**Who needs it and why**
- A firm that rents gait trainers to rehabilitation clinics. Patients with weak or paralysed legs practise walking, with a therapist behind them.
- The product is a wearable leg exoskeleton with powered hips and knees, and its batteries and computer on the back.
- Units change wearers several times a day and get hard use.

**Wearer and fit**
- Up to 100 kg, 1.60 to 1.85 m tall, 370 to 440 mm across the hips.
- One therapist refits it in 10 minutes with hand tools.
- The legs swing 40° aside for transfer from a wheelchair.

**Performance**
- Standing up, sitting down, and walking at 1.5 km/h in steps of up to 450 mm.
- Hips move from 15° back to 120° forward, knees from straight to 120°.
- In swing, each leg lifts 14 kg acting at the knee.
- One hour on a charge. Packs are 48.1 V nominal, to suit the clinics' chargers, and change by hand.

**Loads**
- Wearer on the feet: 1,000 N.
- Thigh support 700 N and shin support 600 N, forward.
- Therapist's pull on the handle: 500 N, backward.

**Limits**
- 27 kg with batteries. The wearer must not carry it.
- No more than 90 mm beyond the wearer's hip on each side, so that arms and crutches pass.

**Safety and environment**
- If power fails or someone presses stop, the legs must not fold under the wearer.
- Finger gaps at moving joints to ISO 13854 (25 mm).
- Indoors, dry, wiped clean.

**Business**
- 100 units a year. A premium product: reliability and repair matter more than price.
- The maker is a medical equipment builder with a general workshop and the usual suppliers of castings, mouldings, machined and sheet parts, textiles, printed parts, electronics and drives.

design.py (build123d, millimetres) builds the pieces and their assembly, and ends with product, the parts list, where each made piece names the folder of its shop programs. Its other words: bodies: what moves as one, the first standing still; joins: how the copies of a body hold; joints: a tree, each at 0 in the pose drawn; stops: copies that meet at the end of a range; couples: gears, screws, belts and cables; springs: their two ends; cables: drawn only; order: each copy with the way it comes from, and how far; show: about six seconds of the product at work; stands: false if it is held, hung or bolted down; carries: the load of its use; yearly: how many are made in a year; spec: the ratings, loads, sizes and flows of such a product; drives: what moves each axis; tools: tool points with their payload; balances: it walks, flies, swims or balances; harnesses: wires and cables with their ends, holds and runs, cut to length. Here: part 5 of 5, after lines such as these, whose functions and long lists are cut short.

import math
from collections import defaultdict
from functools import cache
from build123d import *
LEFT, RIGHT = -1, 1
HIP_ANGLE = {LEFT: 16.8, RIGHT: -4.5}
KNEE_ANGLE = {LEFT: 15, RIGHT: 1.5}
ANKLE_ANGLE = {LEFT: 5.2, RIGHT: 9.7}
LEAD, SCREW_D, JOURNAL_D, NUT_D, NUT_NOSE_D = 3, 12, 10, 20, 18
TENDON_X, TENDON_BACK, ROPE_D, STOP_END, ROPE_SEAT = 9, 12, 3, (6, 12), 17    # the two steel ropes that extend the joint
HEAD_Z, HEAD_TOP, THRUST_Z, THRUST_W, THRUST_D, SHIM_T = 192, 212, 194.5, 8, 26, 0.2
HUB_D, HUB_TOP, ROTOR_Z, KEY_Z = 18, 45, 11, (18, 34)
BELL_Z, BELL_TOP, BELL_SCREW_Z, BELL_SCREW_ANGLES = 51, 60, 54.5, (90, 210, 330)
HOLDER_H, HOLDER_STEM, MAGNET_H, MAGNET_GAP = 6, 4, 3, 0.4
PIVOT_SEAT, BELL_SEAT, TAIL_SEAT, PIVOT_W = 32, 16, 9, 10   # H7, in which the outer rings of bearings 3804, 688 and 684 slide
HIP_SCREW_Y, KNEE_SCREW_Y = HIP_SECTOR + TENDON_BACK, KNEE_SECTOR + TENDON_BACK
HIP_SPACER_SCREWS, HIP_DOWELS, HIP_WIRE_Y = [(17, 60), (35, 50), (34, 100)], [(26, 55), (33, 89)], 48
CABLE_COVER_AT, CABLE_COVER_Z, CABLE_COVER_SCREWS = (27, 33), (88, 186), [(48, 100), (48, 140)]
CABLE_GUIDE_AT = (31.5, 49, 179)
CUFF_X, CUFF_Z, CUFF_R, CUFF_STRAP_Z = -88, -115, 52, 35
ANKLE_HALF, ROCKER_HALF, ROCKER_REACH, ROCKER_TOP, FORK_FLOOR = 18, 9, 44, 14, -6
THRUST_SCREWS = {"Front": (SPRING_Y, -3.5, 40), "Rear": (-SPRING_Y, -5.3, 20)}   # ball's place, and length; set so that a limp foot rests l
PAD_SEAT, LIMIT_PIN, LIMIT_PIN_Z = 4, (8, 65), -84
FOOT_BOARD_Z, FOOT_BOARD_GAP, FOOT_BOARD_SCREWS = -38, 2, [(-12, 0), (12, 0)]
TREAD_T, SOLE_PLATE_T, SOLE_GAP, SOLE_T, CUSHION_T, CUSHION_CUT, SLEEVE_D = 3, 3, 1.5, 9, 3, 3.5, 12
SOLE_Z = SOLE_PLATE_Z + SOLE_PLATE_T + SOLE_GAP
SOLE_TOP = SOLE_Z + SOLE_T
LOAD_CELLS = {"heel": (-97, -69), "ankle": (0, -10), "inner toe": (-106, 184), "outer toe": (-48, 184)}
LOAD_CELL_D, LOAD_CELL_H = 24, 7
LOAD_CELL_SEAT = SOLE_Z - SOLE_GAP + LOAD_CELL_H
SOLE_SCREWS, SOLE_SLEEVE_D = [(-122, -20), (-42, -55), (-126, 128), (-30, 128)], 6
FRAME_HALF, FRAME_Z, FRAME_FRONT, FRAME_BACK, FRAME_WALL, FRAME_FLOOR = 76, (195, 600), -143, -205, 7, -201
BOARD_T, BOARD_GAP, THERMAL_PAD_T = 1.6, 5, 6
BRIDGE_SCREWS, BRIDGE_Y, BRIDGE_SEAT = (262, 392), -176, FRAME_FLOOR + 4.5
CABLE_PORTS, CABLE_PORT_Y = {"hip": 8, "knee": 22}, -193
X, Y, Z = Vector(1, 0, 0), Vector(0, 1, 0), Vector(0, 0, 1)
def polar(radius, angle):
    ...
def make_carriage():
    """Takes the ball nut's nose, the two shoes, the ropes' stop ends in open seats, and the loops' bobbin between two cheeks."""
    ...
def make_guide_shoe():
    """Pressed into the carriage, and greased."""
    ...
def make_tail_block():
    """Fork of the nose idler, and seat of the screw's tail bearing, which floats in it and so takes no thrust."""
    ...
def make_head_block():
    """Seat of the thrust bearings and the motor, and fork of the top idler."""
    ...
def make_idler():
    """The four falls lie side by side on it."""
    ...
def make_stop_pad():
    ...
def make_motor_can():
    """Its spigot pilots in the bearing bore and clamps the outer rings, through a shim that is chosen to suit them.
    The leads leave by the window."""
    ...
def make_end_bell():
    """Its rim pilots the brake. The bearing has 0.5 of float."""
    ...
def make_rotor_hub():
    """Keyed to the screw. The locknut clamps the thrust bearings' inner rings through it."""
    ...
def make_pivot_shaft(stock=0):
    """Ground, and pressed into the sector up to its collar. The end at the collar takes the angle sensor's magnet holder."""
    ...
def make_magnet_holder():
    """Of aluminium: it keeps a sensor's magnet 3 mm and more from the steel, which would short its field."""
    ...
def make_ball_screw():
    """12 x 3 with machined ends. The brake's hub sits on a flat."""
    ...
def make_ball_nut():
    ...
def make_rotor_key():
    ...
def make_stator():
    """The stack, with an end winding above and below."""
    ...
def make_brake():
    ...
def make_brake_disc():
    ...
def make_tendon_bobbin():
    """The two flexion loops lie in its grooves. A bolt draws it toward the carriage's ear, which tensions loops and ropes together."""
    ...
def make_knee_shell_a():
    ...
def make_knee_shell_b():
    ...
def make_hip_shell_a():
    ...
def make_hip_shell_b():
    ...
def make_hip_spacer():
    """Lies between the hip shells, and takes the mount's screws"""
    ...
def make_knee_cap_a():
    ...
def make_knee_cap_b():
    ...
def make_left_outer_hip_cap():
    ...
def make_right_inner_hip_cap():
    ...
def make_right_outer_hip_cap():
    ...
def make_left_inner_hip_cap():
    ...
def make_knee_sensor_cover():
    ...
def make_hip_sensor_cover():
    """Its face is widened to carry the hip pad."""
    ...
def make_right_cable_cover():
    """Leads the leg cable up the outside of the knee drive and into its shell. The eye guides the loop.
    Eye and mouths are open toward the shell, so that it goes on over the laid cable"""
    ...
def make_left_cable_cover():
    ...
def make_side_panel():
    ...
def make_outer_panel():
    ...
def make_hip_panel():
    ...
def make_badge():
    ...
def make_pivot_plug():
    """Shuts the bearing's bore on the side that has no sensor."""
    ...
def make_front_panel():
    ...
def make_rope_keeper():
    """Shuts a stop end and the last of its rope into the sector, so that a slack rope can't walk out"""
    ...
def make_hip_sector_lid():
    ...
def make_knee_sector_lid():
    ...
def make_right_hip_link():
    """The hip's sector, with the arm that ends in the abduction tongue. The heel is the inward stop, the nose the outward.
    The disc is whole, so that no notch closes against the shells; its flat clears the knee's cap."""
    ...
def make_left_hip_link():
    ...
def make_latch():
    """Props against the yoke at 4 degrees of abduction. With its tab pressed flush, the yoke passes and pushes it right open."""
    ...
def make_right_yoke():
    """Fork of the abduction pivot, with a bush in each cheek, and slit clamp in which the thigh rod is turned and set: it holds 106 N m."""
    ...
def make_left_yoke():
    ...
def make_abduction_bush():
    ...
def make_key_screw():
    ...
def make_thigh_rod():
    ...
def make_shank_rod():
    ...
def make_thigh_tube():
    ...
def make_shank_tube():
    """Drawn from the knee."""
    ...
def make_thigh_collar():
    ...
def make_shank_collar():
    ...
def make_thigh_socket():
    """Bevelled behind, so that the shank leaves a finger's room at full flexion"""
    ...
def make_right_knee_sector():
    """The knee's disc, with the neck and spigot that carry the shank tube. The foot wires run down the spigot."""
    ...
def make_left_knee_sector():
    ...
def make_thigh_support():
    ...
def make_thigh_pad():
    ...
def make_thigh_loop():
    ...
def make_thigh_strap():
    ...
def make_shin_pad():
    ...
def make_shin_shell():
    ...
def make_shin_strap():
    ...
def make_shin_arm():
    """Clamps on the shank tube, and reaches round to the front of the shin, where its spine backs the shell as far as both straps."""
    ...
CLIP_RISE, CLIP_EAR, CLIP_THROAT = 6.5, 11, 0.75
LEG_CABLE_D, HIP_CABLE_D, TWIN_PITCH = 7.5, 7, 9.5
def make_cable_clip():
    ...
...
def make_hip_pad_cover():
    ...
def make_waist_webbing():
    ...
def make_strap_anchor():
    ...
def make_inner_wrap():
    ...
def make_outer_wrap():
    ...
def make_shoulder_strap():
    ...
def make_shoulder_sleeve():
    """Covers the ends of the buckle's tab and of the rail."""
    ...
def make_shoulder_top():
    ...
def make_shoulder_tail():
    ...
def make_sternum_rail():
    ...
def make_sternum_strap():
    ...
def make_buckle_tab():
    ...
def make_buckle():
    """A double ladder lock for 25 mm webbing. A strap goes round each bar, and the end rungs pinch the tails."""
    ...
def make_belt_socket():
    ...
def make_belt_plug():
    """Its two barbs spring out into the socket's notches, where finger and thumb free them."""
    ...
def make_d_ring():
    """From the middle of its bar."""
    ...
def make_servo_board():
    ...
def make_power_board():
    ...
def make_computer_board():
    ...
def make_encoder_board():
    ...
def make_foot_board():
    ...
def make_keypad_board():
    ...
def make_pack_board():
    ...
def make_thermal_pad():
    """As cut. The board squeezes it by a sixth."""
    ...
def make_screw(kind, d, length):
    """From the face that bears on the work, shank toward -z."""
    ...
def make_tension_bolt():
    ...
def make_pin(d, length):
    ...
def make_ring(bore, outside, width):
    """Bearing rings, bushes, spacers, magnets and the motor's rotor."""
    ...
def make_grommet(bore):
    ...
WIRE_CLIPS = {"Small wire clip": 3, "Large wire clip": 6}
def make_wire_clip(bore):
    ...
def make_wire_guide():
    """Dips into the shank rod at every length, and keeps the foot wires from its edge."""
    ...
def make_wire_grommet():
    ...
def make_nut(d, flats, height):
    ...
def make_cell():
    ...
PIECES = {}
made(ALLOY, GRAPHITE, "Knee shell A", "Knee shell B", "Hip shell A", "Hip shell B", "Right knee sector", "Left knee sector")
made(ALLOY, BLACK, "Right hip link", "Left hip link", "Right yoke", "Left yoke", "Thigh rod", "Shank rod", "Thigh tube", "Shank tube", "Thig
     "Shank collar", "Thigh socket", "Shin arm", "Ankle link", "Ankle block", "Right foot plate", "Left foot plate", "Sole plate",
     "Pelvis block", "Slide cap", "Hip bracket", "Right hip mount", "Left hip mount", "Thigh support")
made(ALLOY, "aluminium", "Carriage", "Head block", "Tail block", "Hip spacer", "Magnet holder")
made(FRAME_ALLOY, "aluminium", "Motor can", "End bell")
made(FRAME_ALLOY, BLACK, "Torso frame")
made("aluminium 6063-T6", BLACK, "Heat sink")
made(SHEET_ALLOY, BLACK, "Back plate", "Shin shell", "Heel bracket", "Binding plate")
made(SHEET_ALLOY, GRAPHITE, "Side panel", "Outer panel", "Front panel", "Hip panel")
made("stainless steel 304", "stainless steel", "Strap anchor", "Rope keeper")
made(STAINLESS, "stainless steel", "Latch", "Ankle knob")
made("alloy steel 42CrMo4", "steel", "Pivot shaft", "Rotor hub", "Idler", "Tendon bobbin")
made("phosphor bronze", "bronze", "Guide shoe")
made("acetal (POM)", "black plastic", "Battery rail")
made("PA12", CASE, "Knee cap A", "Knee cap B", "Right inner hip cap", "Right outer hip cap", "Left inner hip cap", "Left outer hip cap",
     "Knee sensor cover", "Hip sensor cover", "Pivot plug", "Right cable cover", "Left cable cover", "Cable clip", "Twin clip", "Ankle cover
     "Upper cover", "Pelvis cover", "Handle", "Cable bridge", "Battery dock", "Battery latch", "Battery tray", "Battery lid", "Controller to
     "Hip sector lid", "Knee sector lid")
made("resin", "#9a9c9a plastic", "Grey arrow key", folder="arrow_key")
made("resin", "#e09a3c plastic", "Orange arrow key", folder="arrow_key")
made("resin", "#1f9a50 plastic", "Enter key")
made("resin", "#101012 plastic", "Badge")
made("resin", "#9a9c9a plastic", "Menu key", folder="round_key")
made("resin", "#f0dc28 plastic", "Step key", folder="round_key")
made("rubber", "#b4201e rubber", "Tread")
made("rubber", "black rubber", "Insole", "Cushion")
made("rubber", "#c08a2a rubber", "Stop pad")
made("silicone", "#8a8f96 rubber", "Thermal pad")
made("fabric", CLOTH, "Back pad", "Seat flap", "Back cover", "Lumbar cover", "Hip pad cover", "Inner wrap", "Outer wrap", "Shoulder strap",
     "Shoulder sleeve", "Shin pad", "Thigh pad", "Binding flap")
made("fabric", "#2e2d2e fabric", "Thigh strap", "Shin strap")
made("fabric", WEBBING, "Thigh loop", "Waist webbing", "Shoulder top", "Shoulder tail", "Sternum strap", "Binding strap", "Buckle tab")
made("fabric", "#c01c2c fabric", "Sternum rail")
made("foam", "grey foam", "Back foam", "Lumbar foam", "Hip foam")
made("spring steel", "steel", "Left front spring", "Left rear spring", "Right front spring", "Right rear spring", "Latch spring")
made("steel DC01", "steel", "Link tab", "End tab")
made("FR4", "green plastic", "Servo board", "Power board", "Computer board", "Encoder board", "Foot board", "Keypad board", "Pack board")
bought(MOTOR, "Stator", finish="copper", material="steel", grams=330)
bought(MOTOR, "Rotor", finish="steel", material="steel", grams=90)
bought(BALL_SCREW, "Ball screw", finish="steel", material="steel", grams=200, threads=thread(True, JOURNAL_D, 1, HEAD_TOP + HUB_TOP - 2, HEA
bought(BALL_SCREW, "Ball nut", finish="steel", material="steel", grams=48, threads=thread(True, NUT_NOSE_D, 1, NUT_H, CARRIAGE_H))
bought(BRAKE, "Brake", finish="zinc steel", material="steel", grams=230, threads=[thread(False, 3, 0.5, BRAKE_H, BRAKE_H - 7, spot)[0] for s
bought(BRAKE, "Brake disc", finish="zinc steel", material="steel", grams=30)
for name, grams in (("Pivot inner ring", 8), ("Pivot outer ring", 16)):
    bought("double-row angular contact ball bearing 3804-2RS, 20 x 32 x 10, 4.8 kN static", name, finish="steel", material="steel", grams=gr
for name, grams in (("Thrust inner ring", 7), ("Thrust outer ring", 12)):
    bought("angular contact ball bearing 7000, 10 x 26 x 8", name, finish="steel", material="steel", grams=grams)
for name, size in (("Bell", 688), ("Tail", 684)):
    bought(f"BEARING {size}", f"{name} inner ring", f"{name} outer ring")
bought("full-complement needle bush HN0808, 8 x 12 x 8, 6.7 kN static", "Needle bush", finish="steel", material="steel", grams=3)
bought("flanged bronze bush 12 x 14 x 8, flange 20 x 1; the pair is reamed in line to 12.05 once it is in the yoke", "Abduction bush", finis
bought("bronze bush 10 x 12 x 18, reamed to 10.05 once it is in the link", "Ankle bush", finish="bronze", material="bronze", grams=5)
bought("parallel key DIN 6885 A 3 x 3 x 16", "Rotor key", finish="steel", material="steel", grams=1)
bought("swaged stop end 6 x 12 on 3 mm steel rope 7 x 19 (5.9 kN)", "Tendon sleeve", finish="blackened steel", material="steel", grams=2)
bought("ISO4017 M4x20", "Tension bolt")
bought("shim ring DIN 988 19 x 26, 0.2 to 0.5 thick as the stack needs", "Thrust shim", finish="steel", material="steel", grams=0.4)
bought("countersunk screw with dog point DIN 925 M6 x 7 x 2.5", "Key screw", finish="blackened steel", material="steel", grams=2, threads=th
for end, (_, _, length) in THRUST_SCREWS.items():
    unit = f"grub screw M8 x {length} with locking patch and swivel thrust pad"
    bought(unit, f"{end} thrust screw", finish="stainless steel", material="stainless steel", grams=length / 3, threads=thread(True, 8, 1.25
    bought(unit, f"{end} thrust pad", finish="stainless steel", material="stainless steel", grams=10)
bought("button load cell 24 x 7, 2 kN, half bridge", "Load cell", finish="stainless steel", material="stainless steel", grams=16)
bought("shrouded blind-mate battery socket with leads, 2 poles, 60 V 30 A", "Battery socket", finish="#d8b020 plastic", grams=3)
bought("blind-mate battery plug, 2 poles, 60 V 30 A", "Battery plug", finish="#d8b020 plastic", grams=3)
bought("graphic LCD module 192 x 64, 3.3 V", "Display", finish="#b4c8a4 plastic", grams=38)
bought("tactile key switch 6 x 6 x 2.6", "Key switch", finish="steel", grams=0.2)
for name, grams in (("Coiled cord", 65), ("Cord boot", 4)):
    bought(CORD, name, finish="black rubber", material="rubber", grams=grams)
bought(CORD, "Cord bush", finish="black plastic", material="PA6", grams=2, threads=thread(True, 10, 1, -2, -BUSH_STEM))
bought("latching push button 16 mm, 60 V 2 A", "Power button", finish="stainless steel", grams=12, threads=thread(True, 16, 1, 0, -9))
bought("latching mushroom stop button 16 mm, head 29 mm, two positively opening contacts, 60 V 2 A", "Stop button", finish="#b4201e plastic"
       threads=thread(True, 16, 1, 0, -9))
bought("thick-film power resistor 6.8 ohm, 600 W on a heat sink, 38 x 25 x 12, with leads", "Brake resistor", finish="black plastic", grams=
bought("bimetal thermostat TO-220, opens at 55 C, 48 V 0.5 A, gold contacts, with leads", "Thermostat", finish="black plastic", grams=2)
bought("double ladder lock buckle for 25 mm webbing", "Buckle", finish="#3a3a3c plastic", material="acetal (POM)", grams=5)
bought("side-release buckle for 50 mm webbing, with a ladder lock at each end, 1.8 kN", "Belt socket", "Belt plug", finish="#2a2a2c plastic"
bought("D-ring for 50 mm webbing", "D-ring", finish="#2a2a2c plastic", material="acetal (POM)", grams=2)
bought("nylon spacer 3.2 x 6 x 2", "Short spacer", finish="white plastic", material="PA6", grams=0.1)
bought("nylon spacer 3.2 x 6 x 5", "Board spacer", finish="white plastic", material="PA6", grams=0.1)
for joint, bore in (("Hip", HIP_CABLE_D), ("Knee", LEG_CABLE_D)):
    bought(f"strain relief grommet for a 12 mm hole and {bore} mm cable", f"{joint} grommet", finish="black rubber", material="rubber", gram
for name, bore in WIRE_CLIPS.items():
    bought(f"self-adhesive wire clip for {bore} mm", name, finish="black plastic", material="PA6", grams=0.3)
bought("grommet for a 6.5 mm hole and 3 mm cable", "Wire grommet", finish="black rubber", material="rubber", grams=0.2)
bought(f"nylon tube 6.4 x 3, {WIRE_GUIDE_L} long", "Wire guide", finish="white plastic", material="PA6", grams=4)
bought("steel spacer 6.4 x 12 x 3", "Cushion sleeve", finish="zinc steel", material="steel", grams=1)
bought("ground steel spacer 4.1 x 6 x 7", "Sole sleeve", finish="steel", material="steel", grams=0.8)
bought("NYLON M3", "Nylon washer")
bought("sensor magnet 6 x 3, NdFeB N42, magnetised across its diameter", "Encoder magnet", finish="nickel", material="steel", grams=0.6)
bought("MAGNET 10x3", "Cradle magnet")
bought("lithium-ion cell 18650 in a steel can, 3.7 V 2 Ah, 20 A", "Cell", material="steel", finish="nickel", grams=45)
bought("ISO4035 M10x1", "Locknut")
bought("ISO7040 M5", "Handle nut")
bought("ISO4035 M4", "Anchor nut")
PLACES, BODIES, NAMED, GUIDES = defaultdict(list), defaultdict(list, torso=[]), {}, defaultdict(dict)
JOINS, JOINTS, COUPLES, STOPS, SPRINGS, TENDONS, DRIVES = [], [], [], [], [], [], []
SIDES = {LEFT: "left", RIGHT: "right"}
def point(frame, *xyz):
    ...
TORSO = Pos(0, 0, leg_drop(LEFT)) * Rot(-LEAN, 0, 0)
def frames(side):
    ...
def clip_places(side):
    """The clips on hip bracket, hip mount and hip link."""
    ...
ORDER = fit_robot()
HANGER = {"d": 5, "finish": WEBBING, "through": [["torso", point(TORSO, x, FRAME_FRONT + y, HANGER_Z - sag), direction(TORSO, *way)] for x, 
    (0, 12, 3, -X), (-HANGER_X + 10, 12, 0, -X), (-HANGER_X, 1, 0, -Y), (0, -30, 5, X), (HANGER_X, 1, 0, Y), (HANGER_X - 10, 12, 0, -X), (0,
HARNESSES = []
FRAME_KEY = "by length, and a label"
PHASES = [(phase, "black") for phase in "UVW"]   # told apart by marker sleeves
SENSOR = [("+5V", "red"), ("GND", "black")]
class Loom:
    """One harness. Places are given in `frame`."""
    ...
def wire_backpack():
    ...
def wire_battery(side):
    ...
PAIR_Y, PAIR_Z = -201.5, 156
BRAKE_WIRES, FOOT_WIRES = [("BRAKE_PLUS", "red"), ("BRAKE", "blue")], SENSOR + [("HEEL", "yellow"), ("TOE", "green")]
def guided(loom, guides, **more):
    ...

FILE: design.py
def drive_looms(side, kind):
    """What hip and leg share. A tail leads from the servo board through the grommet to a plug pair; the harness goes on from there
    to motor, encoder and joint sensor. The phases are thin-walled, 1.7 across, for Micro-Fit contacts that take 1.85."""
    name, knee, x = f"{SIDES[side]} {kind}", kind == "knee", side * CABLE_PORTS[kind]
    tail = Loom(f"{name} tail", NAMED["bridge"])
    loom = Loom(f"{SIDES[side]} {'leg' if knee else 'hip'} harness", NAMED[name, "open"] if knee else GUIDES[name]["edge"][0])
    tail.plug("phases", NAMED[name, "servo"], "J2", keyed=FRAME_KEY)
    tail.plug("signals", NAMED[name, "servo"], "J4", keyed=FRAME_KEY)
    tail.hold("grommet", (x, CABLE_PORT_Y, FRAME_Z[0] + FRAME_WALL / 2), -Z, by=NAMED[name, "grommet"])
    tail.pair(loom, f"Micro-Fit 2x{10 if knee else 8}", "torso", (x, PAIR_Y, PAIR_Z), Z, Y, NAMED["wired"], keyed="by its side, and a label")
    tail.data["ends"]["pair"]["fitted_in_place"] = True
    loom.frame = frames(side)[f"{kind} motor"]
    loom.plug("encoder", NAMED[name, "encoder"], "J1", keyed=FRAME_KEY)
    loom.plug("sensor", NAMED[name, "sensor"], "J1", keyed=FRAME_KEY)
    loom.end("motor", NAMED[name, "stator"], "lead", (0, -22.6, 7.8), (0, -0.7, -0.7), X)
    encoder, sensor = SENSOR + [("A", "white"), ("B", "grey"), ("PWM", "violet")], SENSOR + [("JOINT", "brown")]
    tail.wires("phases", "pair", PHASES, "AWG18", 4.5, insulation="PTFE flex")
    tail.screened("signals", "pair", encoder, (1, 4))
    tail.screened("signals", "pair", sensor, (7, 10))
    loom.wires("pair", "motor", PHASES, "AWG18", 4.5, insulation="PTFE flex")
    loom.screened("pair", "encoder strip", encoder, (4, 1))
    loom.screened("pair", "sensor strip", sensor, (10, 1))
    loom.wires("encoder strip", "encoder", encoder, "AWG28")
    loom.wires("sensor strip", "sensor", SENSOR, "AWG28")
    loom.wires("sensor strip", "sensor", [("JOINT>PWM", "brown")], "AWG28", first=(3, 5))
    guided(loom, name)
    loom.frame = clip_places(side)["bracket"]
    loom.hold("bracket", (-TWIN_PITCH * (not knee), 0, CLIP_RISE), Y * side, by=NAMED[SIDES[side], "clip", "bracket"])
    loom.frame = TORSO
    return tail, loom


def wire_hip(side):
    def way(*points):
        return [(side * x, y, z) for x, y, z in points]

    tail, loom = drive_looms(side, "hip")
    tail.hold("bridge", (side * 4.4, BRIDGE_Y + 3.8, 283 + side * 5), -Z, tie=NAMED["bridge"])
    tail.run("phases", 78, *way((24, -160, 322)), "bridge")
    tail.run("signals", 65, *way((24, -169, 313)), "bridge")
    tail.run("bridge", 95 + 5 * side, *way((10, -180, 235)), "grommet", 37, "pair", cover="braid")
    loom.run("pair", 236, *way((14, -203, 122), (40, -207, 107), (78, -206, 113), (103, -196, 152), (119, -173, 180)), "bracket", cover="braid")
    loom.frame = frames(side)["hip"]
    loom.strip("sensor", *way((34, HIP_SCREW_Y, 146), (-0.6, -0.1, 0.8)), f"{SIDES[side]} hip drive")   # where its wires leave the phases
    loom.run("bracket", 120, *way((56, 84, 160), (50, 66, 138)), "sensor strip", cover="braid")
    loom.run("sensor strip", 44, "shell", 37, *way((27, HIP_SCREW_Y, 208)), "motor")
    # Both hips' cartridges are alike, not mirrored: encoder and brake wires change places
    loom.strip("encoder", *way((28.6, HIP_SCREW_Y + 5 * side, 278)), Z, f"{SIDES[side]} hip drive")
    loom.run("shell", 94, *way((27, HIP_SCREW_Y + 8 * side, 212), (28.6, HIP_SCREW_Y + 5 * side, 252)), "encoder strip", 38,
             *way((29, HIP_SCREW_Y + side, 298)), "encoder")
    loom.run("shell", 104, *way((28, HIP_SCREW_Y - 8 * side, 213), (27.8, HIP_SCREW_Y - 9 * side, 263)), "brake")
    loom.run("sensor strip", 160, *way((28, 55, 154), (25, HIP_WIRE_Y, 140), (24, HIP_WIRE_Y, 124), (22.2, HIP_WIRE_Y, 108), (22.2, HIP_WIRE_Y, 50), (22.5, 40, 37)),
             "edge", 42, *way((24, 8, 39), (28, 0, 30)), "sensor", cover="sleeve")
    tail.wires("signals", "pair", BRAKE_WIRES, amps=0.15, first=(17, 14))
    loom.frame = frames(side)["hip motor"]
    loom.end("brake", NAMED[f"{SIDES[side]} hip", "brake"], "solder", (*polar(23, -110), BELL_TOP + 14), (*polar(0.7, -110), -0.7), X)
    loom.wires("pair", "brake", BRAKE_WIRES, amps=0.15, first=(14, 1))


def wire_leg(side):
    def way(*points):
        return [(side * x, y, z) for x, y, z in points]

    (tail, loom), name, f = drive_looms(side, "knee"), SIDES[side], frames(side)
    tail.run("phases", 85, *way((30, -158, 238), (23, -180, 222)), "grommet")
    tail.run("signals", 105, *way((35, -168, 240), (20, -163, 246), (10, -178, 240), (17, -190, 222)), "grommet")
    tail.run("grommet", 37, "pair", cover="braid")
    tail.screened("signals", "pair", FOOT_WIRES, (11, 14))
    tail.wires("signals", "pair", BRAKE_WIRES, amps=0.15, first=(17, 19))
    loom.run("pair", 198, *way((28, -198, 128), (46, -196, 119), (72, -196, 126), (92, -193, 160), (118, -180, 174)), "bracket", cover="braid")
    for where in ("mount", "link"):
        loom.frame = clip_places(side)[where]
        loom.hold(where, (0, 0, CLIP_RISE), Y * (side if where == "link" else -side), by=NAMED[name, "clip", where])
    loom.frame = TORSO
    loom.run("bracket", 165, *way((181, -152, 165), (186, -138, 108)), "mount", cover="braid")
    loom.frame = f["link"]
    loom.run("mount", 280, point(f["root"], side * -40, -20, 60), *way((-26, 44, 14), (-20, 36, -45)), "link", cover="braid")

    # The cable slides through the eye into its loop when the thigh is shortened
    loom.frame, (x, y), (low, _) = f["knee"], CABLE_COVER_AT, CABLE_COVER_Z
    loom.hold("cover", (side * (x - 1), y, low + 6), Z, by=NAMED[name, "cable cover"])
    loom.run("link", 490, *way((9, 22, 315), (27, 27, 280), (33, 38, 230), CABLE_GUIDE_AT, (34, 74, 138), (38, 100, 92), (40, 80, 44), (33, 42, 48)), "cover", cover="braid")
    for key, at, along in (("sensor", (side * 23, 5, 55), (0, -0.2, -1)), ("encoder", (2, 37.8, 312), Z), ("foot", (side * 4, y + 3, 162), (-side * 0.3, 0.15, 0.9))):
        loom.strip(key, at, along, f"{name} thigh")
    loom.run("cover", 90, *way((x, y - 3, 110), (x - 2, y - 12, 112), (23, 14, 92)), "sensor strip")
    loom.run("sensor strip", 38, *way((28, 0, 30)), "sensor", cover="sleeve")
    loom.run("cover", 77, *way((18, y, 138)), "foot strip")
    loom.run("foot strip", 105, (0, 39.5, 215), (0, 39.5, 248), "motor")
    loom.run("foot strip", 153, (7, 39.5, 215), (7, 39, 255), "encoder strip", 45, (0, 39, 335), "encoder")
    loom.run("foot strip", 170, (-7, 39.5, 215), (-8, 39, 255), (-9, 39.2, 305), "brake")
    lead = Loom(f"{name} foot lead", GUIDES[f"{name} foot"]["ankle"][0])
    loom.pair(lead, "PicoBlade 4", f"{name} thigh", (-side * 9, y - 4, 152), Z, Y, f"@{name} foot", key="foot")
    loom.run("foot strip", 38, *way((-3, y + 1, 172), (-8, y - 3, 167)), "foot")
    loom.screened("pair", "foot strip", FOOT_WIRES, (14, 1))
    loom.wires("foot strip", "foot", FOOT_WIRES, "AWG28")
    loom.frame = f["knee motor"]
    loom.end("brake", NAMED[f"{name} knee", "brake"], "solder", (*polar(23, -110), BELL_TOP + 14), (*polar(0.7, -110), -0.7), X)
    loom.wires("pair", "brake", BRAKE_WIRES, amps=0.15, first=(19, 1))

    # The foot lead is coiled on a mandrel and put into the ankle link before the rod goes over it. As the foot is offered up,
    # a cord draws its end through the guide. It crosses the knee at its axis
    guided(lead, f"{name} foot", **dict.fromkeys(("mouth", "neck", "thigh"), {"after": f"@{name} foot"}))
    lead.data["ends"]["pair"]["fitted_in_place"] = True
    lead.frame = f["knee"]
    lead.run("pair", 116, *way((-12, y - 2, 138), (-19, y, 132), (-24, y - 5, 110)), "thigh", cover="sleeve")
    lead.frame = f["sector"]
    lead.run("thigh", 128, *way((-33, 0, 0), (-27, 0, -32)), "neck", cover="sleeve")
    lead.frame = f["ankle"]
    lead.run("neck", 155.5, "mouth", 268, *way(*[(*polar(-4.8, 90 * k), z) for k, z in enumerate(range(222, 45, -9))]), (0, 2.5, 31), "ankle")
    lead.plug("foot", NAMED[name, "foot board"], "J1", fitted_in_place=True, after=f"@{name} ankle link")
    lead.frame = f["foot"]
    lead.run("ankle", 85, (0, -30, 30), (0, -49, 14), "foot")
    lead.wires("pair", "foot", FOOT_WIRES, "AWG28")

    # Heel and ankle cell stand in parallel, and so do the two toe cells: each pair gives the mean of its loads
    sole, level = Loom(f"{name} sole harness", NAMED[name, "foot board"], f["foot"]), (SOLE_Z + LOAD_CELL_SEAT) / 2
    sole.plug("board", NAMED[name, "foot board"], "J2", fitted_in_place=True)
    for key, spot, along in (("fork", SOLE_FORK, (-side, 0.5, 0)), ("arch", FOOT_GROOVE[4], Y), ("ball", FOOT_GROOVE[5], Y), ("toes", TOE_FORK, Y)):
        sole.hold(key, *way((*spot, level + 1)), along, by="glue", on=NAMED[name, "foot plate"])
    sole.run("board", 70, *way((0, -51, SOLE_TOP + 2), (-8, -47.5, level)), "fork")
    sole.run("fork", 98, *way(*[(*spot, level) for spot in FOOT_GROOVE[2:4]]), "arch", 66.5, "ball", 68.5, "toes")
    for k, ((cell, spot), length) in enumerate(zip(LOAD_CELLS.items(), (82, 45, 24, 24))):
        start, net = ("toes", "TOE_IN") if "toe" in cell else ("fork", "HEEL_IN")
        corner = CELL_GROOVES[cell][-1]
        out = (Vector(corner) - Vector(spot)).normalized()
        at, out = way(Vector(*spot, level) + out * LOAD_CELL_D / 2, out)
        sole.end(cell, NAMED[name, "load cells"][k], "lead", at, out, Z.cross(Vector(out)))
        sole.run(start, length, *way((*corner, level)) * (start == "fork"), cell)
        sole.wires("board", cell, [SENSOR[0], (net, "white"), SENSOR[1]], "AWG28", first=(1 + 3 * k, 1))


wire_backpack()
for leg_side in SIDES:
    wire_battery(leg_side)
    wire_hip(leg_side)
    wire_leg(leg_side)

if __name__ == "__main__":
    assembly = Compound(children=[
        *[place * make_ankle_block() for place in PLACES["Ankle block"]],  # Ankle block
        *[place * make_ankle_cover() for place in PLACES["Ankle cover"]],  # Ankle cover
        *[place * make_ankle_knob() for place in PLACES["Ankle knob"]],  # Ankle knob
        *[place * make_ankle_link() for place in PLACES["Ankle link"]],  # Ankle link
        *[place * make_back_cover() for place in PLACES["Back cover"]],  # Back cover
        *[place * make_back_foam() for place in PLACES["Back foam"]],  # Back foam
        *[place * make_back_pad() for place in PLACES["Back pad"]],  # Back pad
        *[place * make_back_plate() for place in PLACES["Back plate"]],  # Back plate
        *[place * make_badge() for place in PLACES["Badge"]],  # Badge
        *[place * make_battery_dock() for place in PLACES["Battery dock"]],  # Battery dock
        *[place * make_battery_latch() for place in PLACES["Battery latch"]],  # Battery latch
        *[place * make_battery_lid() for place in PLACES["Battery lid"]],  # Battery lid
        *[place * make_battery_rail() for place in PLACES["Battery rail"]],  # Battery rail
        *[place * make_battery_tray() for place in PLACES["Battery tray"]],  # Battery tray
        *[place * make_binding_flap() for place in PLACES["Binding flap"]],  # Binding flap
        *[place * make_binding_plate() for place in PLACES["Binding plate"]],  # Binding plate
        *[place * make_binding_strap() for place in PLACES["Binding strap"]],  # Binding strap
        *[place * make_buckle_tab() for place in PLACES["Buckle tab"]],  # Buckle tab
        *[place * make_cable_bridge() for place in PLACES["Cable bridge"]],  # Cable bridge
        *[place * make_cable_clip() for place in PLACES["Cable clip"]],  # Cable clip
        *[place * make_carriage() for place in PLACES["Carriage"]],  # Carriage
        *[place * make_computer_board() for place in PLACES["Computer board"]],  # Computer board
        *[place * make_controller_base() for place in PLACES["Controller base"]],  # Controller base
        *[place * make_controller_top() for place in PLACES["Controller top"]],  # Controller top
        *[place * make_cushion() for place in PLACES["Cushion"]],  # Cushion
        *[place * make_encoder_board() for place in PLACES["Encoder board"]],  # Encoder board
        *[place * make_end_bell() for place in PLACES["End bell"]],  # End bell
        *[place * make_end_tab() for place in PLACES["End tab"]],  # End tab
        *[place * make_enter_key() for place in PLACES["Enter key"]],  # Enter key
        *[place * make_foot_board() for place in PLACES["Foot board"]],  # Foot board
        *[place * make_front_panel() for place in PLACES["Front panel"]],  # Front panel
        *[place * make_arrow_key() for place in PLACES["Grey arrow key"]],  # Grey arrow key
        *[place * make_guide_shoe() for place in PLACES["Guide shoe"]],  # Guide shoe
        *[place * make_handle() for place in PLACES["Handle"]],  # Handle
        *[place * make_head_block() for place in PLACES["Head block"]],  # Head block
        *[place * make_heat_sink() for place in PLACES["Heat sink"]],  # Heat sink
        *[place * make_heel_bracket() for place in PLACES["Heel bracket"]],  # Heel bracket
        *[place * make_hip_bracket() for place in PLACES["Hip bracket"]],  # Hip bracket
        *[place * make_hip_foam() for place in PLACES["Hip foam"]],  # Hip foam
        *[place * make_hip_pad_cover() for place in PLACES["Hip pad cover"]],  # Hip pad cover
        *[place * make_hip_panel() for place in PLACES["Hip panel"]],  # Hip panel
        *[place * make_hip_sector_lid() for place in PLACES["Hip sector lid"]],  # Hip sector lid
        *[place * make_hip_sensor_cover() for place in PLACES["Hip sensor cover"]],  # Hip sensor cover
        *[place * make_hip_shell_a() for place in PLACES["Hip shell A"]],  # Hip shell A
        *[place * make_hip_shell_b() for place in PLACES["Hip shell B"]],  # Hip shell B
        *[place * make_hip_spacer() for place in PLACES["Hip spacer"]],  # Hip spacer
        *[place * make_idler() for place in PLACES["Idler"]],  # Idler
        *[place * make_inner_wrap() for place in PLACES["Inner wrap"]],  # Inner wrap
        *[place * make_insole() for place in PLACES["Insole"]],  # Insole
        *[place * make_keypad_board() for place in PLACES["Keypad board"]],  # Keypad board
        *[place * make_knee_cap_a() for place in PLACES["Knee cap A"]],  # Knee cap A
        *[place * make_knee_cap_b() for place in PLACES["Knee cap B"]],  # Knee cap B
        *[place * make_knee_sector_lid() for place in PLACES["Knee sector lid"]],  # Knee sector lid
        *[place * make_knee_sensor_cover() for place in PLACES["Knee sensor cover"]],  # Knee sensor cover
        *[place * make_knee_shell_a() for place in PLACES["Knee shell A"]],  # Knee shell A
        *[place * make_knee_shell_b() for place in PLACES["Knee shell B"]],  # Knee shell B
        *[place * make_latch() for place in PLACES["Latch"]],  # Latch
        *[place * make_latch_spring() for place in PLACES["Latch spring"]],  # Latch spring
        *[place * make_left_cable_cover() for place in PLACES["Left cable cover"]],  # Left cable cover
        *[place * make_left_foot_plate() for place in PLACES["Left foot plate"]],  # Left foot plate
        *[place * make_ankle_spring(LEFT, "Front") for place in PLACES["Left front spring"]],  # Left front spring
        *[place * make_left_hip_link() for place in PLACES["Left hip link"]],  # Left hip link
        *[place * make_left_hip_mount() for place in PLACES["Left hip mount"]],  # Left hip mount
        *[place * make_left_inner_hip_cap() for place in PLACES["Left inner hip cap"]],  # Left inner hip cap
        *[place * make_left_knee_sector() for place in PLACES["Left knee sector"]],  # Left knee sector
        *[place * make_left_outer_hip_cap() for place in PLACES["Left outer hip cap"]],  # Left outer hip cap
        *[place * make_ankle_spring(LEFT, "Rear") for place in PLACES["Left rear spring"]],  # Left rear spring
        *[place * make_left_yoke() for place in PLACES["Left yoke"]],  # Left yoke
        *[place * make_link_tab() for place in PLACES["Link tab"]],  # Link tab
        *[place * make_lumbar_cover() for place in PLACES["Lumbar cover"]],  # Lumbar cover
        *[place * make_lumbar_foam() for place in PLACES["Lumbar foam"]],  # Lumbar foam
        *[place * make_magnet_holder() for place in PLACES["Magnet holder"]],  # Magnet holder
        *[place * make_round_key() for place in PLACES["Menu key"]],  # Menu key
        *[place * make_motor_can() for place in PLACES["Motor can"]],  # Motor can
        *[place * make_arrow_key() for place in PLACES["Orange arrow key"]],  # Orange arrow key
        *[place * make_outer_panel() for place in PLACES["Outer panel"]],  # Outer panel
        *[place * make_outer_wrap() for place in PLACES["Outer wrap"]],  # Outer wrap
        *[place * make_pack_board() for place in PLACES["Pack board"]],  # Pack board
        *[place * make_pelvis_block() for place in PLACES["Pelvis block"]],  # Pelvis block
        *[place * make_pelvis_cover() for place in PLACES["Pelvis cover"]],  # Pelvis cover
        *[place * make_pivot_plug() for place in PLACES["Pivot plug"]],  # Pivot plug
        *[place * make_pivot_shaft() for place in PLACES["Pivot shaft"]],  # Pivot shaft
        *[place * make_power_board() for place in PLACES["Power board"]],  # Power board
        *[place * make_right_cable_cover() for place in PLACES["Right cable cover"]],  # Right cable cover
        *[place * make_right_foot_plate() for place in PLACES["Right foot plate"]],  # Right foot plate
        *[place * make_ankle_spring(RIGHT, "Front") for place in PLACES["Right front spring"]],  # Right front spring

        *[place * make_right_hip_link() for place in PLACES["Right hip link"]],  # Right hip link
        *[place * make_right_hip_mount() for place in PLACES["Right hip mount"]],  # Right hip mount
        *[place * make_right_inner_hip_cap() for place in PLACES["Right inner hip cap"]],  # Right inner hip cap
        *[place * make_right_knee_sector() for place in PLACES["Right knee sector"]],  # Right knee sector
        *[place * make_right_outer_hip_cap() for place in PLACES["Right outer hip cap"]],  # Right outer hip cap
        *[place * make_ankle_spring(RIGHT, "Rear") for place in PLACES["Right rear spring"]],  # Right rear spring
        *[place * make_right_yoke() for place in PLACES["Right yoke"]],  # Right yoke
        *[place * make_rope_keeper() for place in PLACES["Rope keeper"]],  # Rope keeper
        *[place * make_rotor_hub() for place in PLACES["Rotor hub"]],  # Rotor hub
        *[place * make_seat_flap() for place in PLACES["Seat flap"]],  # Seat flap
        *[place * make_servo_board() for place in PLACES["Servo board"]],  # Servo board
        *[place * make_shank_collar() for place in PLACES["Shank collar"]],  # Shank collar
        *[place * make_shank_rod() for place in PLACES["Shank rod"]],  # Shank rod
        *[place * make_shank_tube() for place in PLACES["Shank tube"]],  # Shank tube
        *[place * make_shin_arm() for place in PLACES["Shin arm"]],  # Shin arm
        *[place * make_shin_pad() for place in PLACES["Shin pad"]],  # Shin pad
        *[place * make_shin_shell() for place in PLACES["Shin shell"]],  # Shin shell
        *[place * make_shin_strap() for place in PLACES["Shin strap"]],  # Shin strap
        *[place * make_shoulder_sleeve() for place in PLACES["Shoulder sleeve"]],  # Shoulder sleeve
        *[place * make_shoulder_strap() for place in PLACES["Shoulder strap"]],  # Shoulder strap
        *[place * make_shoulder_tail() for place in PLACES["Shoulder tail"]],  # Shoulder tail
        *[place * make_shoulder_top() for place in PLACES["Shoulder top"]],  # Shoulder top
        *[place * make_shroud() for place in PLACES["Shroud"]],  # Shroud
        *[place * make_side_panel() for place in PLACES["Side panel"]],  # Side panel
        *[place * make_slide_cap() for place in PLACES["Slide cap"]],  # Slide cap
        *[place * make_sole_plate() for place in PLACES["Sole plate"]],  # Sole plate
        *[place * make_round_key() for place in PLACES["Step key"]],  # Step key
        *[place * make_sternum_rail() for place in PLACES["Sternum rail"]],  # Sternum rail
        *[place * make_sternum_strap() for place in PLACES["Sternum strap"]],  # Sternum strap
        *[place * make_stop_pad() for place in PLACES["Stop pad"]],  # Stop pad
        *[place * make_strap_anchor() for place in PLACES["Strap anchor"]],  # Strap anchor
        *[place * make_tail_block() for place in PLACES["Tail block"]],  # Tail block
        *[place * make_tendon_bobbin() for place in PLACES["Tendon bobbin"]],  # Tendon bobbin
        *[place * make_thermal_pad() for place in PLACES["Thermal pad"]],  # Thermal pad
        *[place * make_thigh_collar() for place in PLACES["Thigh collar"]],  # Thigh collar
        *[place * make_thigh_loop() for place in PLACES["Thigh loop"]],  # Thigh loop
        *[place * make_thigh_pad() for place in PLACES["Thigh pad"]],  # Thigh pad
        *[place * make_thigh_rod() for place in PLACES["Thigh rod"]],  # Thigh rod
        *[place * make_thigh_socket() for place in PLACES["Thigh socket"]],  # Thigh socket
        *[place * make_thigh_strap() for place in PLACES["Thigh strap"]],  # Thigh strap
        *[place * make_thigh_support() for place in PLACES["Thigh support"]],  # Thigh support
        *[place * make_thigh_tube() for place in PLACES["Thigh tube"]],  # Thigh tube
        *[place * make_torso_frame() for place in PLACES["Torso frame"]],  # Torso frame
        *[place * make_tread() for place in PLACES["Tread"]],  # Tread
        *[place * make_twin_clip() for place in PLACES["Twin clip"]],  # Twin clip
        *[place * make_upper_cover() for place in PLACES["Upper cover"]],  # Upper cover
        *[place * make_waist_webbing() for place in PLACES["Waist webbing"]],  # Waist webbing
        *[place * make_abduction_bush() for place in PLACES["Abduction bush"]],  # Abduction bush
        *[place * make_nut(4, 7, 2) for place in PLACES["Anchor nut"]],  # Anchor nut
        *[place * make_ring(10.05, 12.04, 2 * ROCKER_HALF) for place in PLACES["Ankle bush"]],  # Ankle bush
        *[place * make_battery_plug() for place in PLACES["Battery plug"]],  # Battery plug
        *[place * make_battery_socket() for place in PLACES["Battery socket"]],  # Battery socket
        *[place * make_ring(8, 10.6, 5) for place in PLACES["Bell inner ring"]],  # Bell inner ring
        *[place * make_ring(11, 16, 5) for place in PLACES["Bell outer ring"]],  # Bell outer ring
        *[place * make_belt_plug() for place in PLACES["Belt plug"]],  # Belt plug
        *[place * make_belt_socket() for place in PLACES["Belt socket"]],  # Belt socket
        *[place * make_ring(3.2, 6, BOARD_GAP) for place in PLACES["Board spacer"]],  # Board spacer
        *[place * make_brake() for place in PLACES["Brake"]],  # Brake
        *[place * make_brake_disc() for place in PLACES["Brake disc"]],  # Brake disc
        *[place * make_brake_resistor() for place in PLACES["Brake resistor"]],  # Brake resistor
        *[place * make_buckle() for place in PLACES["Buckle"]],  # Buckle
        *[place * make_screw("Button", 3, 10) for place in PLACES["Button screw 3x10"]],  # Button screw 3x10
        *[place * make_screw("Button", 3, 12) for place in PLACES["Button screw 3x12"]],  # Button screw 3x12
        *[place * make_screw("Button", 3, 35) for place in PLACES["Button screw 3x35"]],  # Button screw 3x35
        *[place * make_screw("Button", 3, 6) for place in PLACES["Button screw 3x6"]],  # Button screw 3x6
        *[place * make_screw("Button", 3, 8) for place in PLACES["Button screw 3x8"]],  # Button screw 3x8
        *[place * make_screw("Button", 4, 10) for place in PLACES["Button screw 4x10"]],  # Button screw 4x10
        *[place * make_screw("Button", 4, 12) for place in PLACES["Button screw 4x12"]],  # Button screw 4x12
        *[place * make_screw("Button", 4, 8) for place in PLACES["Button screw 4x8"]],  # Button screw 4x8
        *[place * make_screw("Cap", 4, 6) for place in PLACES["Cap screw 4x6"]],  # Cap screw 4x6
        *[place * make_screw("Cap", 5, 16) for place in PLACES["Cap screw 5x16"]],  # Cap screw 5x16
        *[place * make_screw("Cap", 5, 20) for place in PLACES["Cap screw 5x20"]],  # Cap screw 5x20
        *[place * make_screw("Cap", 5, 25) for place in PLACES["Cap screw 5x25"]],  # Cap screw 5x25
        *[place * make_screw("Cap", 6, 16) for place in PLACES["Cap screw 6x16"]],  # Cap screw 6x16
        *[place * make_screw("Cap", 6, 20) for place in PLACES["Cap screw 6x20"]],  # Cap screw 6x20
        *[place * make_screw("Cap", 6, 25) for place in PLACES["Cap screw 6x25"]],  # Cap screw 6x25
        *[place * make_screw("Cap", 6, 30) for place in PLACES["Cap screw 6x30"]],  # Cap screw 6x30
        *[place * make_cell() for place in PLACES["Cell"]],  # Cell
        *[place * make_coiled_cord() for place in PLACES["Coiled cord"]],  # Coiled cord
        *[place * make_cord_boot() for place in PLACES["Cord boot"]],  # Cord boot
        *[place * make_cord_bush() for place in PLACES["Cord bush"]],  # Cord bush
        *[place * make_ring(0, 10, 3) for place in PLACES["Cradle magnet"]],  # Cradle magnet
        *[place * make_ring(6.4, SLEEVE_D, CUSHION_T) for place in PLACES["Cushion sleeve"]],  # Cushion sleeve
        *[place * make_d_ring() for place in PLACES["D-ring"]],  # D-ring
        *[place * make_display() for place in PLACES["Display"]],  # Display
        *[place * make_ring(0, 6, MAGNET_H) for place in PLACES["Encoder magnet"]],  # Encoder magnet
        *[place * make_thrust_pad() for place in PLACES["Front thrust pad"]],  # Front thrust pad
        *[place * make_thrust_screw(THRUST_SCREWS["Front"][2]) for place in PLACES["Front thrust screw"]],  # Front thrust screw
        *[place * make_nut(5, 8, 6.2) for place in PLACES["Handle nut"]],  # Handle nut
        *[place * make_pin(10.01, 36) for place in PLACES["Hard pin 10x36"]],  # Hard pin 10x36
        *[place * make_pin(12.01, 32) for place in PLACES["Hard pin 12x32"]],  # Hard pin 12x32
        *[place * make_pin(4.01, 40) for place in PLACES["Hard pin 4x40"]],  # Hard pin 4x40
        *[place * make_pin(5.01, 20) for place in PLACES["Hard pin 5x20"]],  # Hard pin 5x20
        *[place * make_pin(5.01, 24) for place in PLACES["Hard pin 5x24"]],  # Hard pin 5x24
        *[place * make_pin(5.01, 26) for place in PLACES["Hard pin 5x26"]],  # Hard pin 5x26
        *[place * make_pin(8.01, 30) for place in PLACES["Hard pin 8x30"]],  # Hard pin 8x30
        *[place * make_pin(8.01, 40) for place in PLACES["Hard pin 8x40"]],  # Hard pin 8x40
        *[place * make_ball_nut() for place in PLACES["Ball nut"]],  # Ball nut
        *[place * make_ball_screw() for place in PLACES["Ball screw"]],  # Ball screw
        *[place * make_grommet(HIP_CABLE_D) for place in PLACES["Hip grommet"]],  # Hip grommet
        *[place * make_key_screw() for place in PLACES["Key screw"]],  # Key screw
        *[place * make_key_switch() for place in PLACES["Key switch"]],  # Key switch
        *[place * make_grommet(LEG_CABLE_D) for place in PLACES["Knee grommet"]],  # Knee grommet
        *[place * make_wire_clip(WIRE_CLIPS["Large wire clip"]) for place in PLACES["Large wire clip"]],  # Large wire clip
        *[place * make_load_cell() for place in PLACES["Load cell"]],  # Load cell
        *[place * make_nut(JOURNAL_D, 16, 5) for place in PLACES["Locknut"]],  # Locknut
        *[place * make_ring(8.04, 12.02, 8) for place in PLACES["Needle bush"]],  # Needle bush
        *[place * make_ring(3.2, 7, 0.5) for place in PLACES["Nylon washer"]],  # Nylon washer
        *[place * make_pin(5, 16) for place in PLACES["Pin 5x16"]],  # Pin 5x16
        *[place * make_pin(5, 20) for place in PLACES["Pin 5x20"]],  # Pin 5x20
        *[place * make_pin(5, 8) for place in PLACES["Pin 5x8"]],  # Pin 5x8
        *[place * make_pin(*LIMIT_PIN) for place in PLACES["Pin 8x65"]],  # Pin 8x65
        *[place * make_ring(20, 23.8, PIVOT_W) for place in PLACES["Pivot inner ring"]],  # Pivot inner ring
        *[place * make_ring(24.3, PIVOT_SEAT, PIVOT_W) for place in PLACES["Pivot outer ring"]],  # Pivot outer ring
        *[place * make_button(13, 4) for place in PLACES["Power button"]],  # Power button
        *[place * make_thrust_pad() for place in PLACES["Rear thrust pad"]],  # Rear thrust pad
        *[place * make_thrust_screw(THRUST_SCREWS["Rear"][2]) for place in PLACES["Rear thrust screw"]],  # Rear thrust screw
        *[place * make_ring(HUB_D, 28, HUB_TOP - ROTOR_Z) for place in PLACES["Rotor"]],  # Rotor
        *[place * make_rotor_key() for place in PLACES["Rotor key"]],  # Rotor key
        *[place * make_screw("Set", 4, 8) for place in PLACES["Set screw 4x8"]],  # Set screw 4x8
        *[place * make_ring(3.2, 6, FOOT_BOARD_GAP) for place in PLACES["Short spacer"]],  # Short spacer
        *[place * make_wire_clip(WIRE_CLIPS["Small wire clip"]) for place in PLACES["Small wire clip"]],  # Small wire clip
        *[place * make_ring(4.1, SOLE_SLEEVE_D, LOAD_CELL_H) for place in PLACES["Sole sleeve"]],  # Sole sleeve
        *[place * make_stator() for place in PLACES["Stator"]],  # Stator
        *[place * make_button(29, 18) for place in PLACES["Stop button"]],  # Stop button
        *[place * make_screw("Sunk", 3, 8) for place in PLACES["Sunk screw 3x8"]],  # Sunk screw 3x8
        *[place * make_screw("Sunk", 4, 12) for place in PLACES["Sunk screw 4x12"]],  # Sunk screw 4x12
        *[place * make_screw("Sunk", 5, 12) for place in PLACES["Sunk screw 5x12"]],  # Sunk screw 5x12
        *[place * make_screw("Sunk", 5, 16) for place in PLACES["Sunk screw 5x16"]],  # Sunk screw 5x16
        *[place * make_screw("Sunk", 6, 16) for place in PLACES["Sunk screw 6x16"]],  # Sunk screw 6x16
        *[place * make_screw("Sunk", 6, 25) for place in PLACES["Sunk screw 6x25"]],  # Sunk screw 6x25
        *[place * make_ring(4, 5.6, 4) for place in PLACES["Tail inner ring"]],  # Tail inner ring
        *[place * make_ring(5.9, 9, 4) for place in PLACES["Tail outer ring"]],  # Tail outer ring
        *[place * make_screw("Tapping", 2.9, 13) for place in PLACES["Tapping screw 2.9x13"]],  # Tapping screw 2.9x13
        *[place * make_screw("Tapping", 2.9, 9.5) for place in PLACES["Tapping screw 2.9x9.5"]],  # Tapping screw 2.9x9.5
        *[place * make_ring(ROPE_D, *STOP_END) for place in PLACES["Tendon sleeve"]],  # Tendon sleeve
        *[place * make_tension_bolt() for place in PLACES["Tension bolt"]],  # Tension bolt
        *[place * make_thermostat() for place in PLACES["Thermostat"]],  # Thermostat
        *[place * make_ring(JOURNAL_D, 15.1, THRUST_W) for place in PLACES["Thrust inner ring"]],  # Thrust inner ring
        *[place * make_ring(15.7, THRUST_D, THRUST_W) for place in PLACES["Thrust outer ring"]],  # Thrust outer ring
        *[place * make_ring(19, THRUST_D - 0.1, SHIM_T) for place in PLACES["Thrust shim"]],  # Thrust shim
        *[place * make_wire_grommet() for place in PLACES["Wire grommet"]],  # Wire grommet
        *[place * make_wire_guide() for place in PLACES["Wire guide"]],  # Wire guide
    ])


def stance(left, right):
    drawn = (("hip", HIP_ANGLE), ("knee", KNEE_ANGLE), ("ankle", ANKLE_ANGLE))
    return {f"{SIDES[side]} {name}": round(angle - pose[side], 1) for side, angles in ((LEFT, left), (RIGHT, right)) for (name, pose), angle in zip(drawn, angles)}


SWING, SUPPORT, AHEAD, BEHIND, HIGH_STEP = (42, 66, 8), (16, 16, 7), (26, 10, -9), (-9, 0, 10), (88, 92, 6)

product = {
    "name": "Lower-limb rehabilitation exoskeleton",
    "yearly": 100,
    "pieces": PIECES,
    "bodies": BODIES,
    "joins": JOINS,
    "joints": JOINTS,
    "stops": STOPS,
    "couples": COUPLES,
    "springs": SPRINGS,
    "drives": DRIVES,
    "cables": [*TENDONS, HANGER],
    "harnesses": HARNESSES,
    "order": ORDER,
    "balances": True,   # it walks, but its wearer keeps the balance, with a cane or crutches
    "stands": False,   # it is strapped to its wearer
    "carries": [{"on": [NAMED[name, "binding"] for name in SIDES.values()], "newtons": 1000}],
    # In swing each leg lifts that of a 100 kg wearer; in stance his weight stands on the foot plates
    "tools": [{"on": NAMED[name, "sector"], "at": point(frames(side)["knee"], 0, 0, 0), "payload_kg": 14} for side, name in SIDES.items()],
    "show": [{"move": stance(SUPPORT, SWING), "seconds": 0.9}, {"move": stance(BEHIND, AHEAD), "seconds": 0.9},
             {"move": stance(SWING, SUPPORT), "seconds": 0.9}, {"move": stance(AHEAD, BEHIND), "seconds": 0.9},
             {"move": stance(SUPPORT, HIGH_STEP), "seconds": 1.1}, {"move": stance(SUPPORT, SUPPORT), "seconds": 0.8},
             {"move": stance(HIGH_STEP, SUPPORT), "seconds": 1}, {"move": stance(AHEAD, BEHIND), "seconds": 0.9}],
    "spec": {"grams": 27000, "volts": 48.1, "run_hours": 1,
             "loads": [{"on": "Shin arm-1", "newtons": 600, "way": [0, 1, 0]}, {"on": "Thigh support-1", "newtons": 700, "way": [0, 1, 0]},
                       {"on": "Shin shell-1", "newtons": 600, "way": [0, 1, 0], "at": point(frames(LEFT)["shank"], -CUFF_X, CUFF_R, CUFF_Z + CUFF_STRAP_Z)},
                       {"on": "Handle-1", "newtons": 500, "way": [0, -1, 0]}]},
}
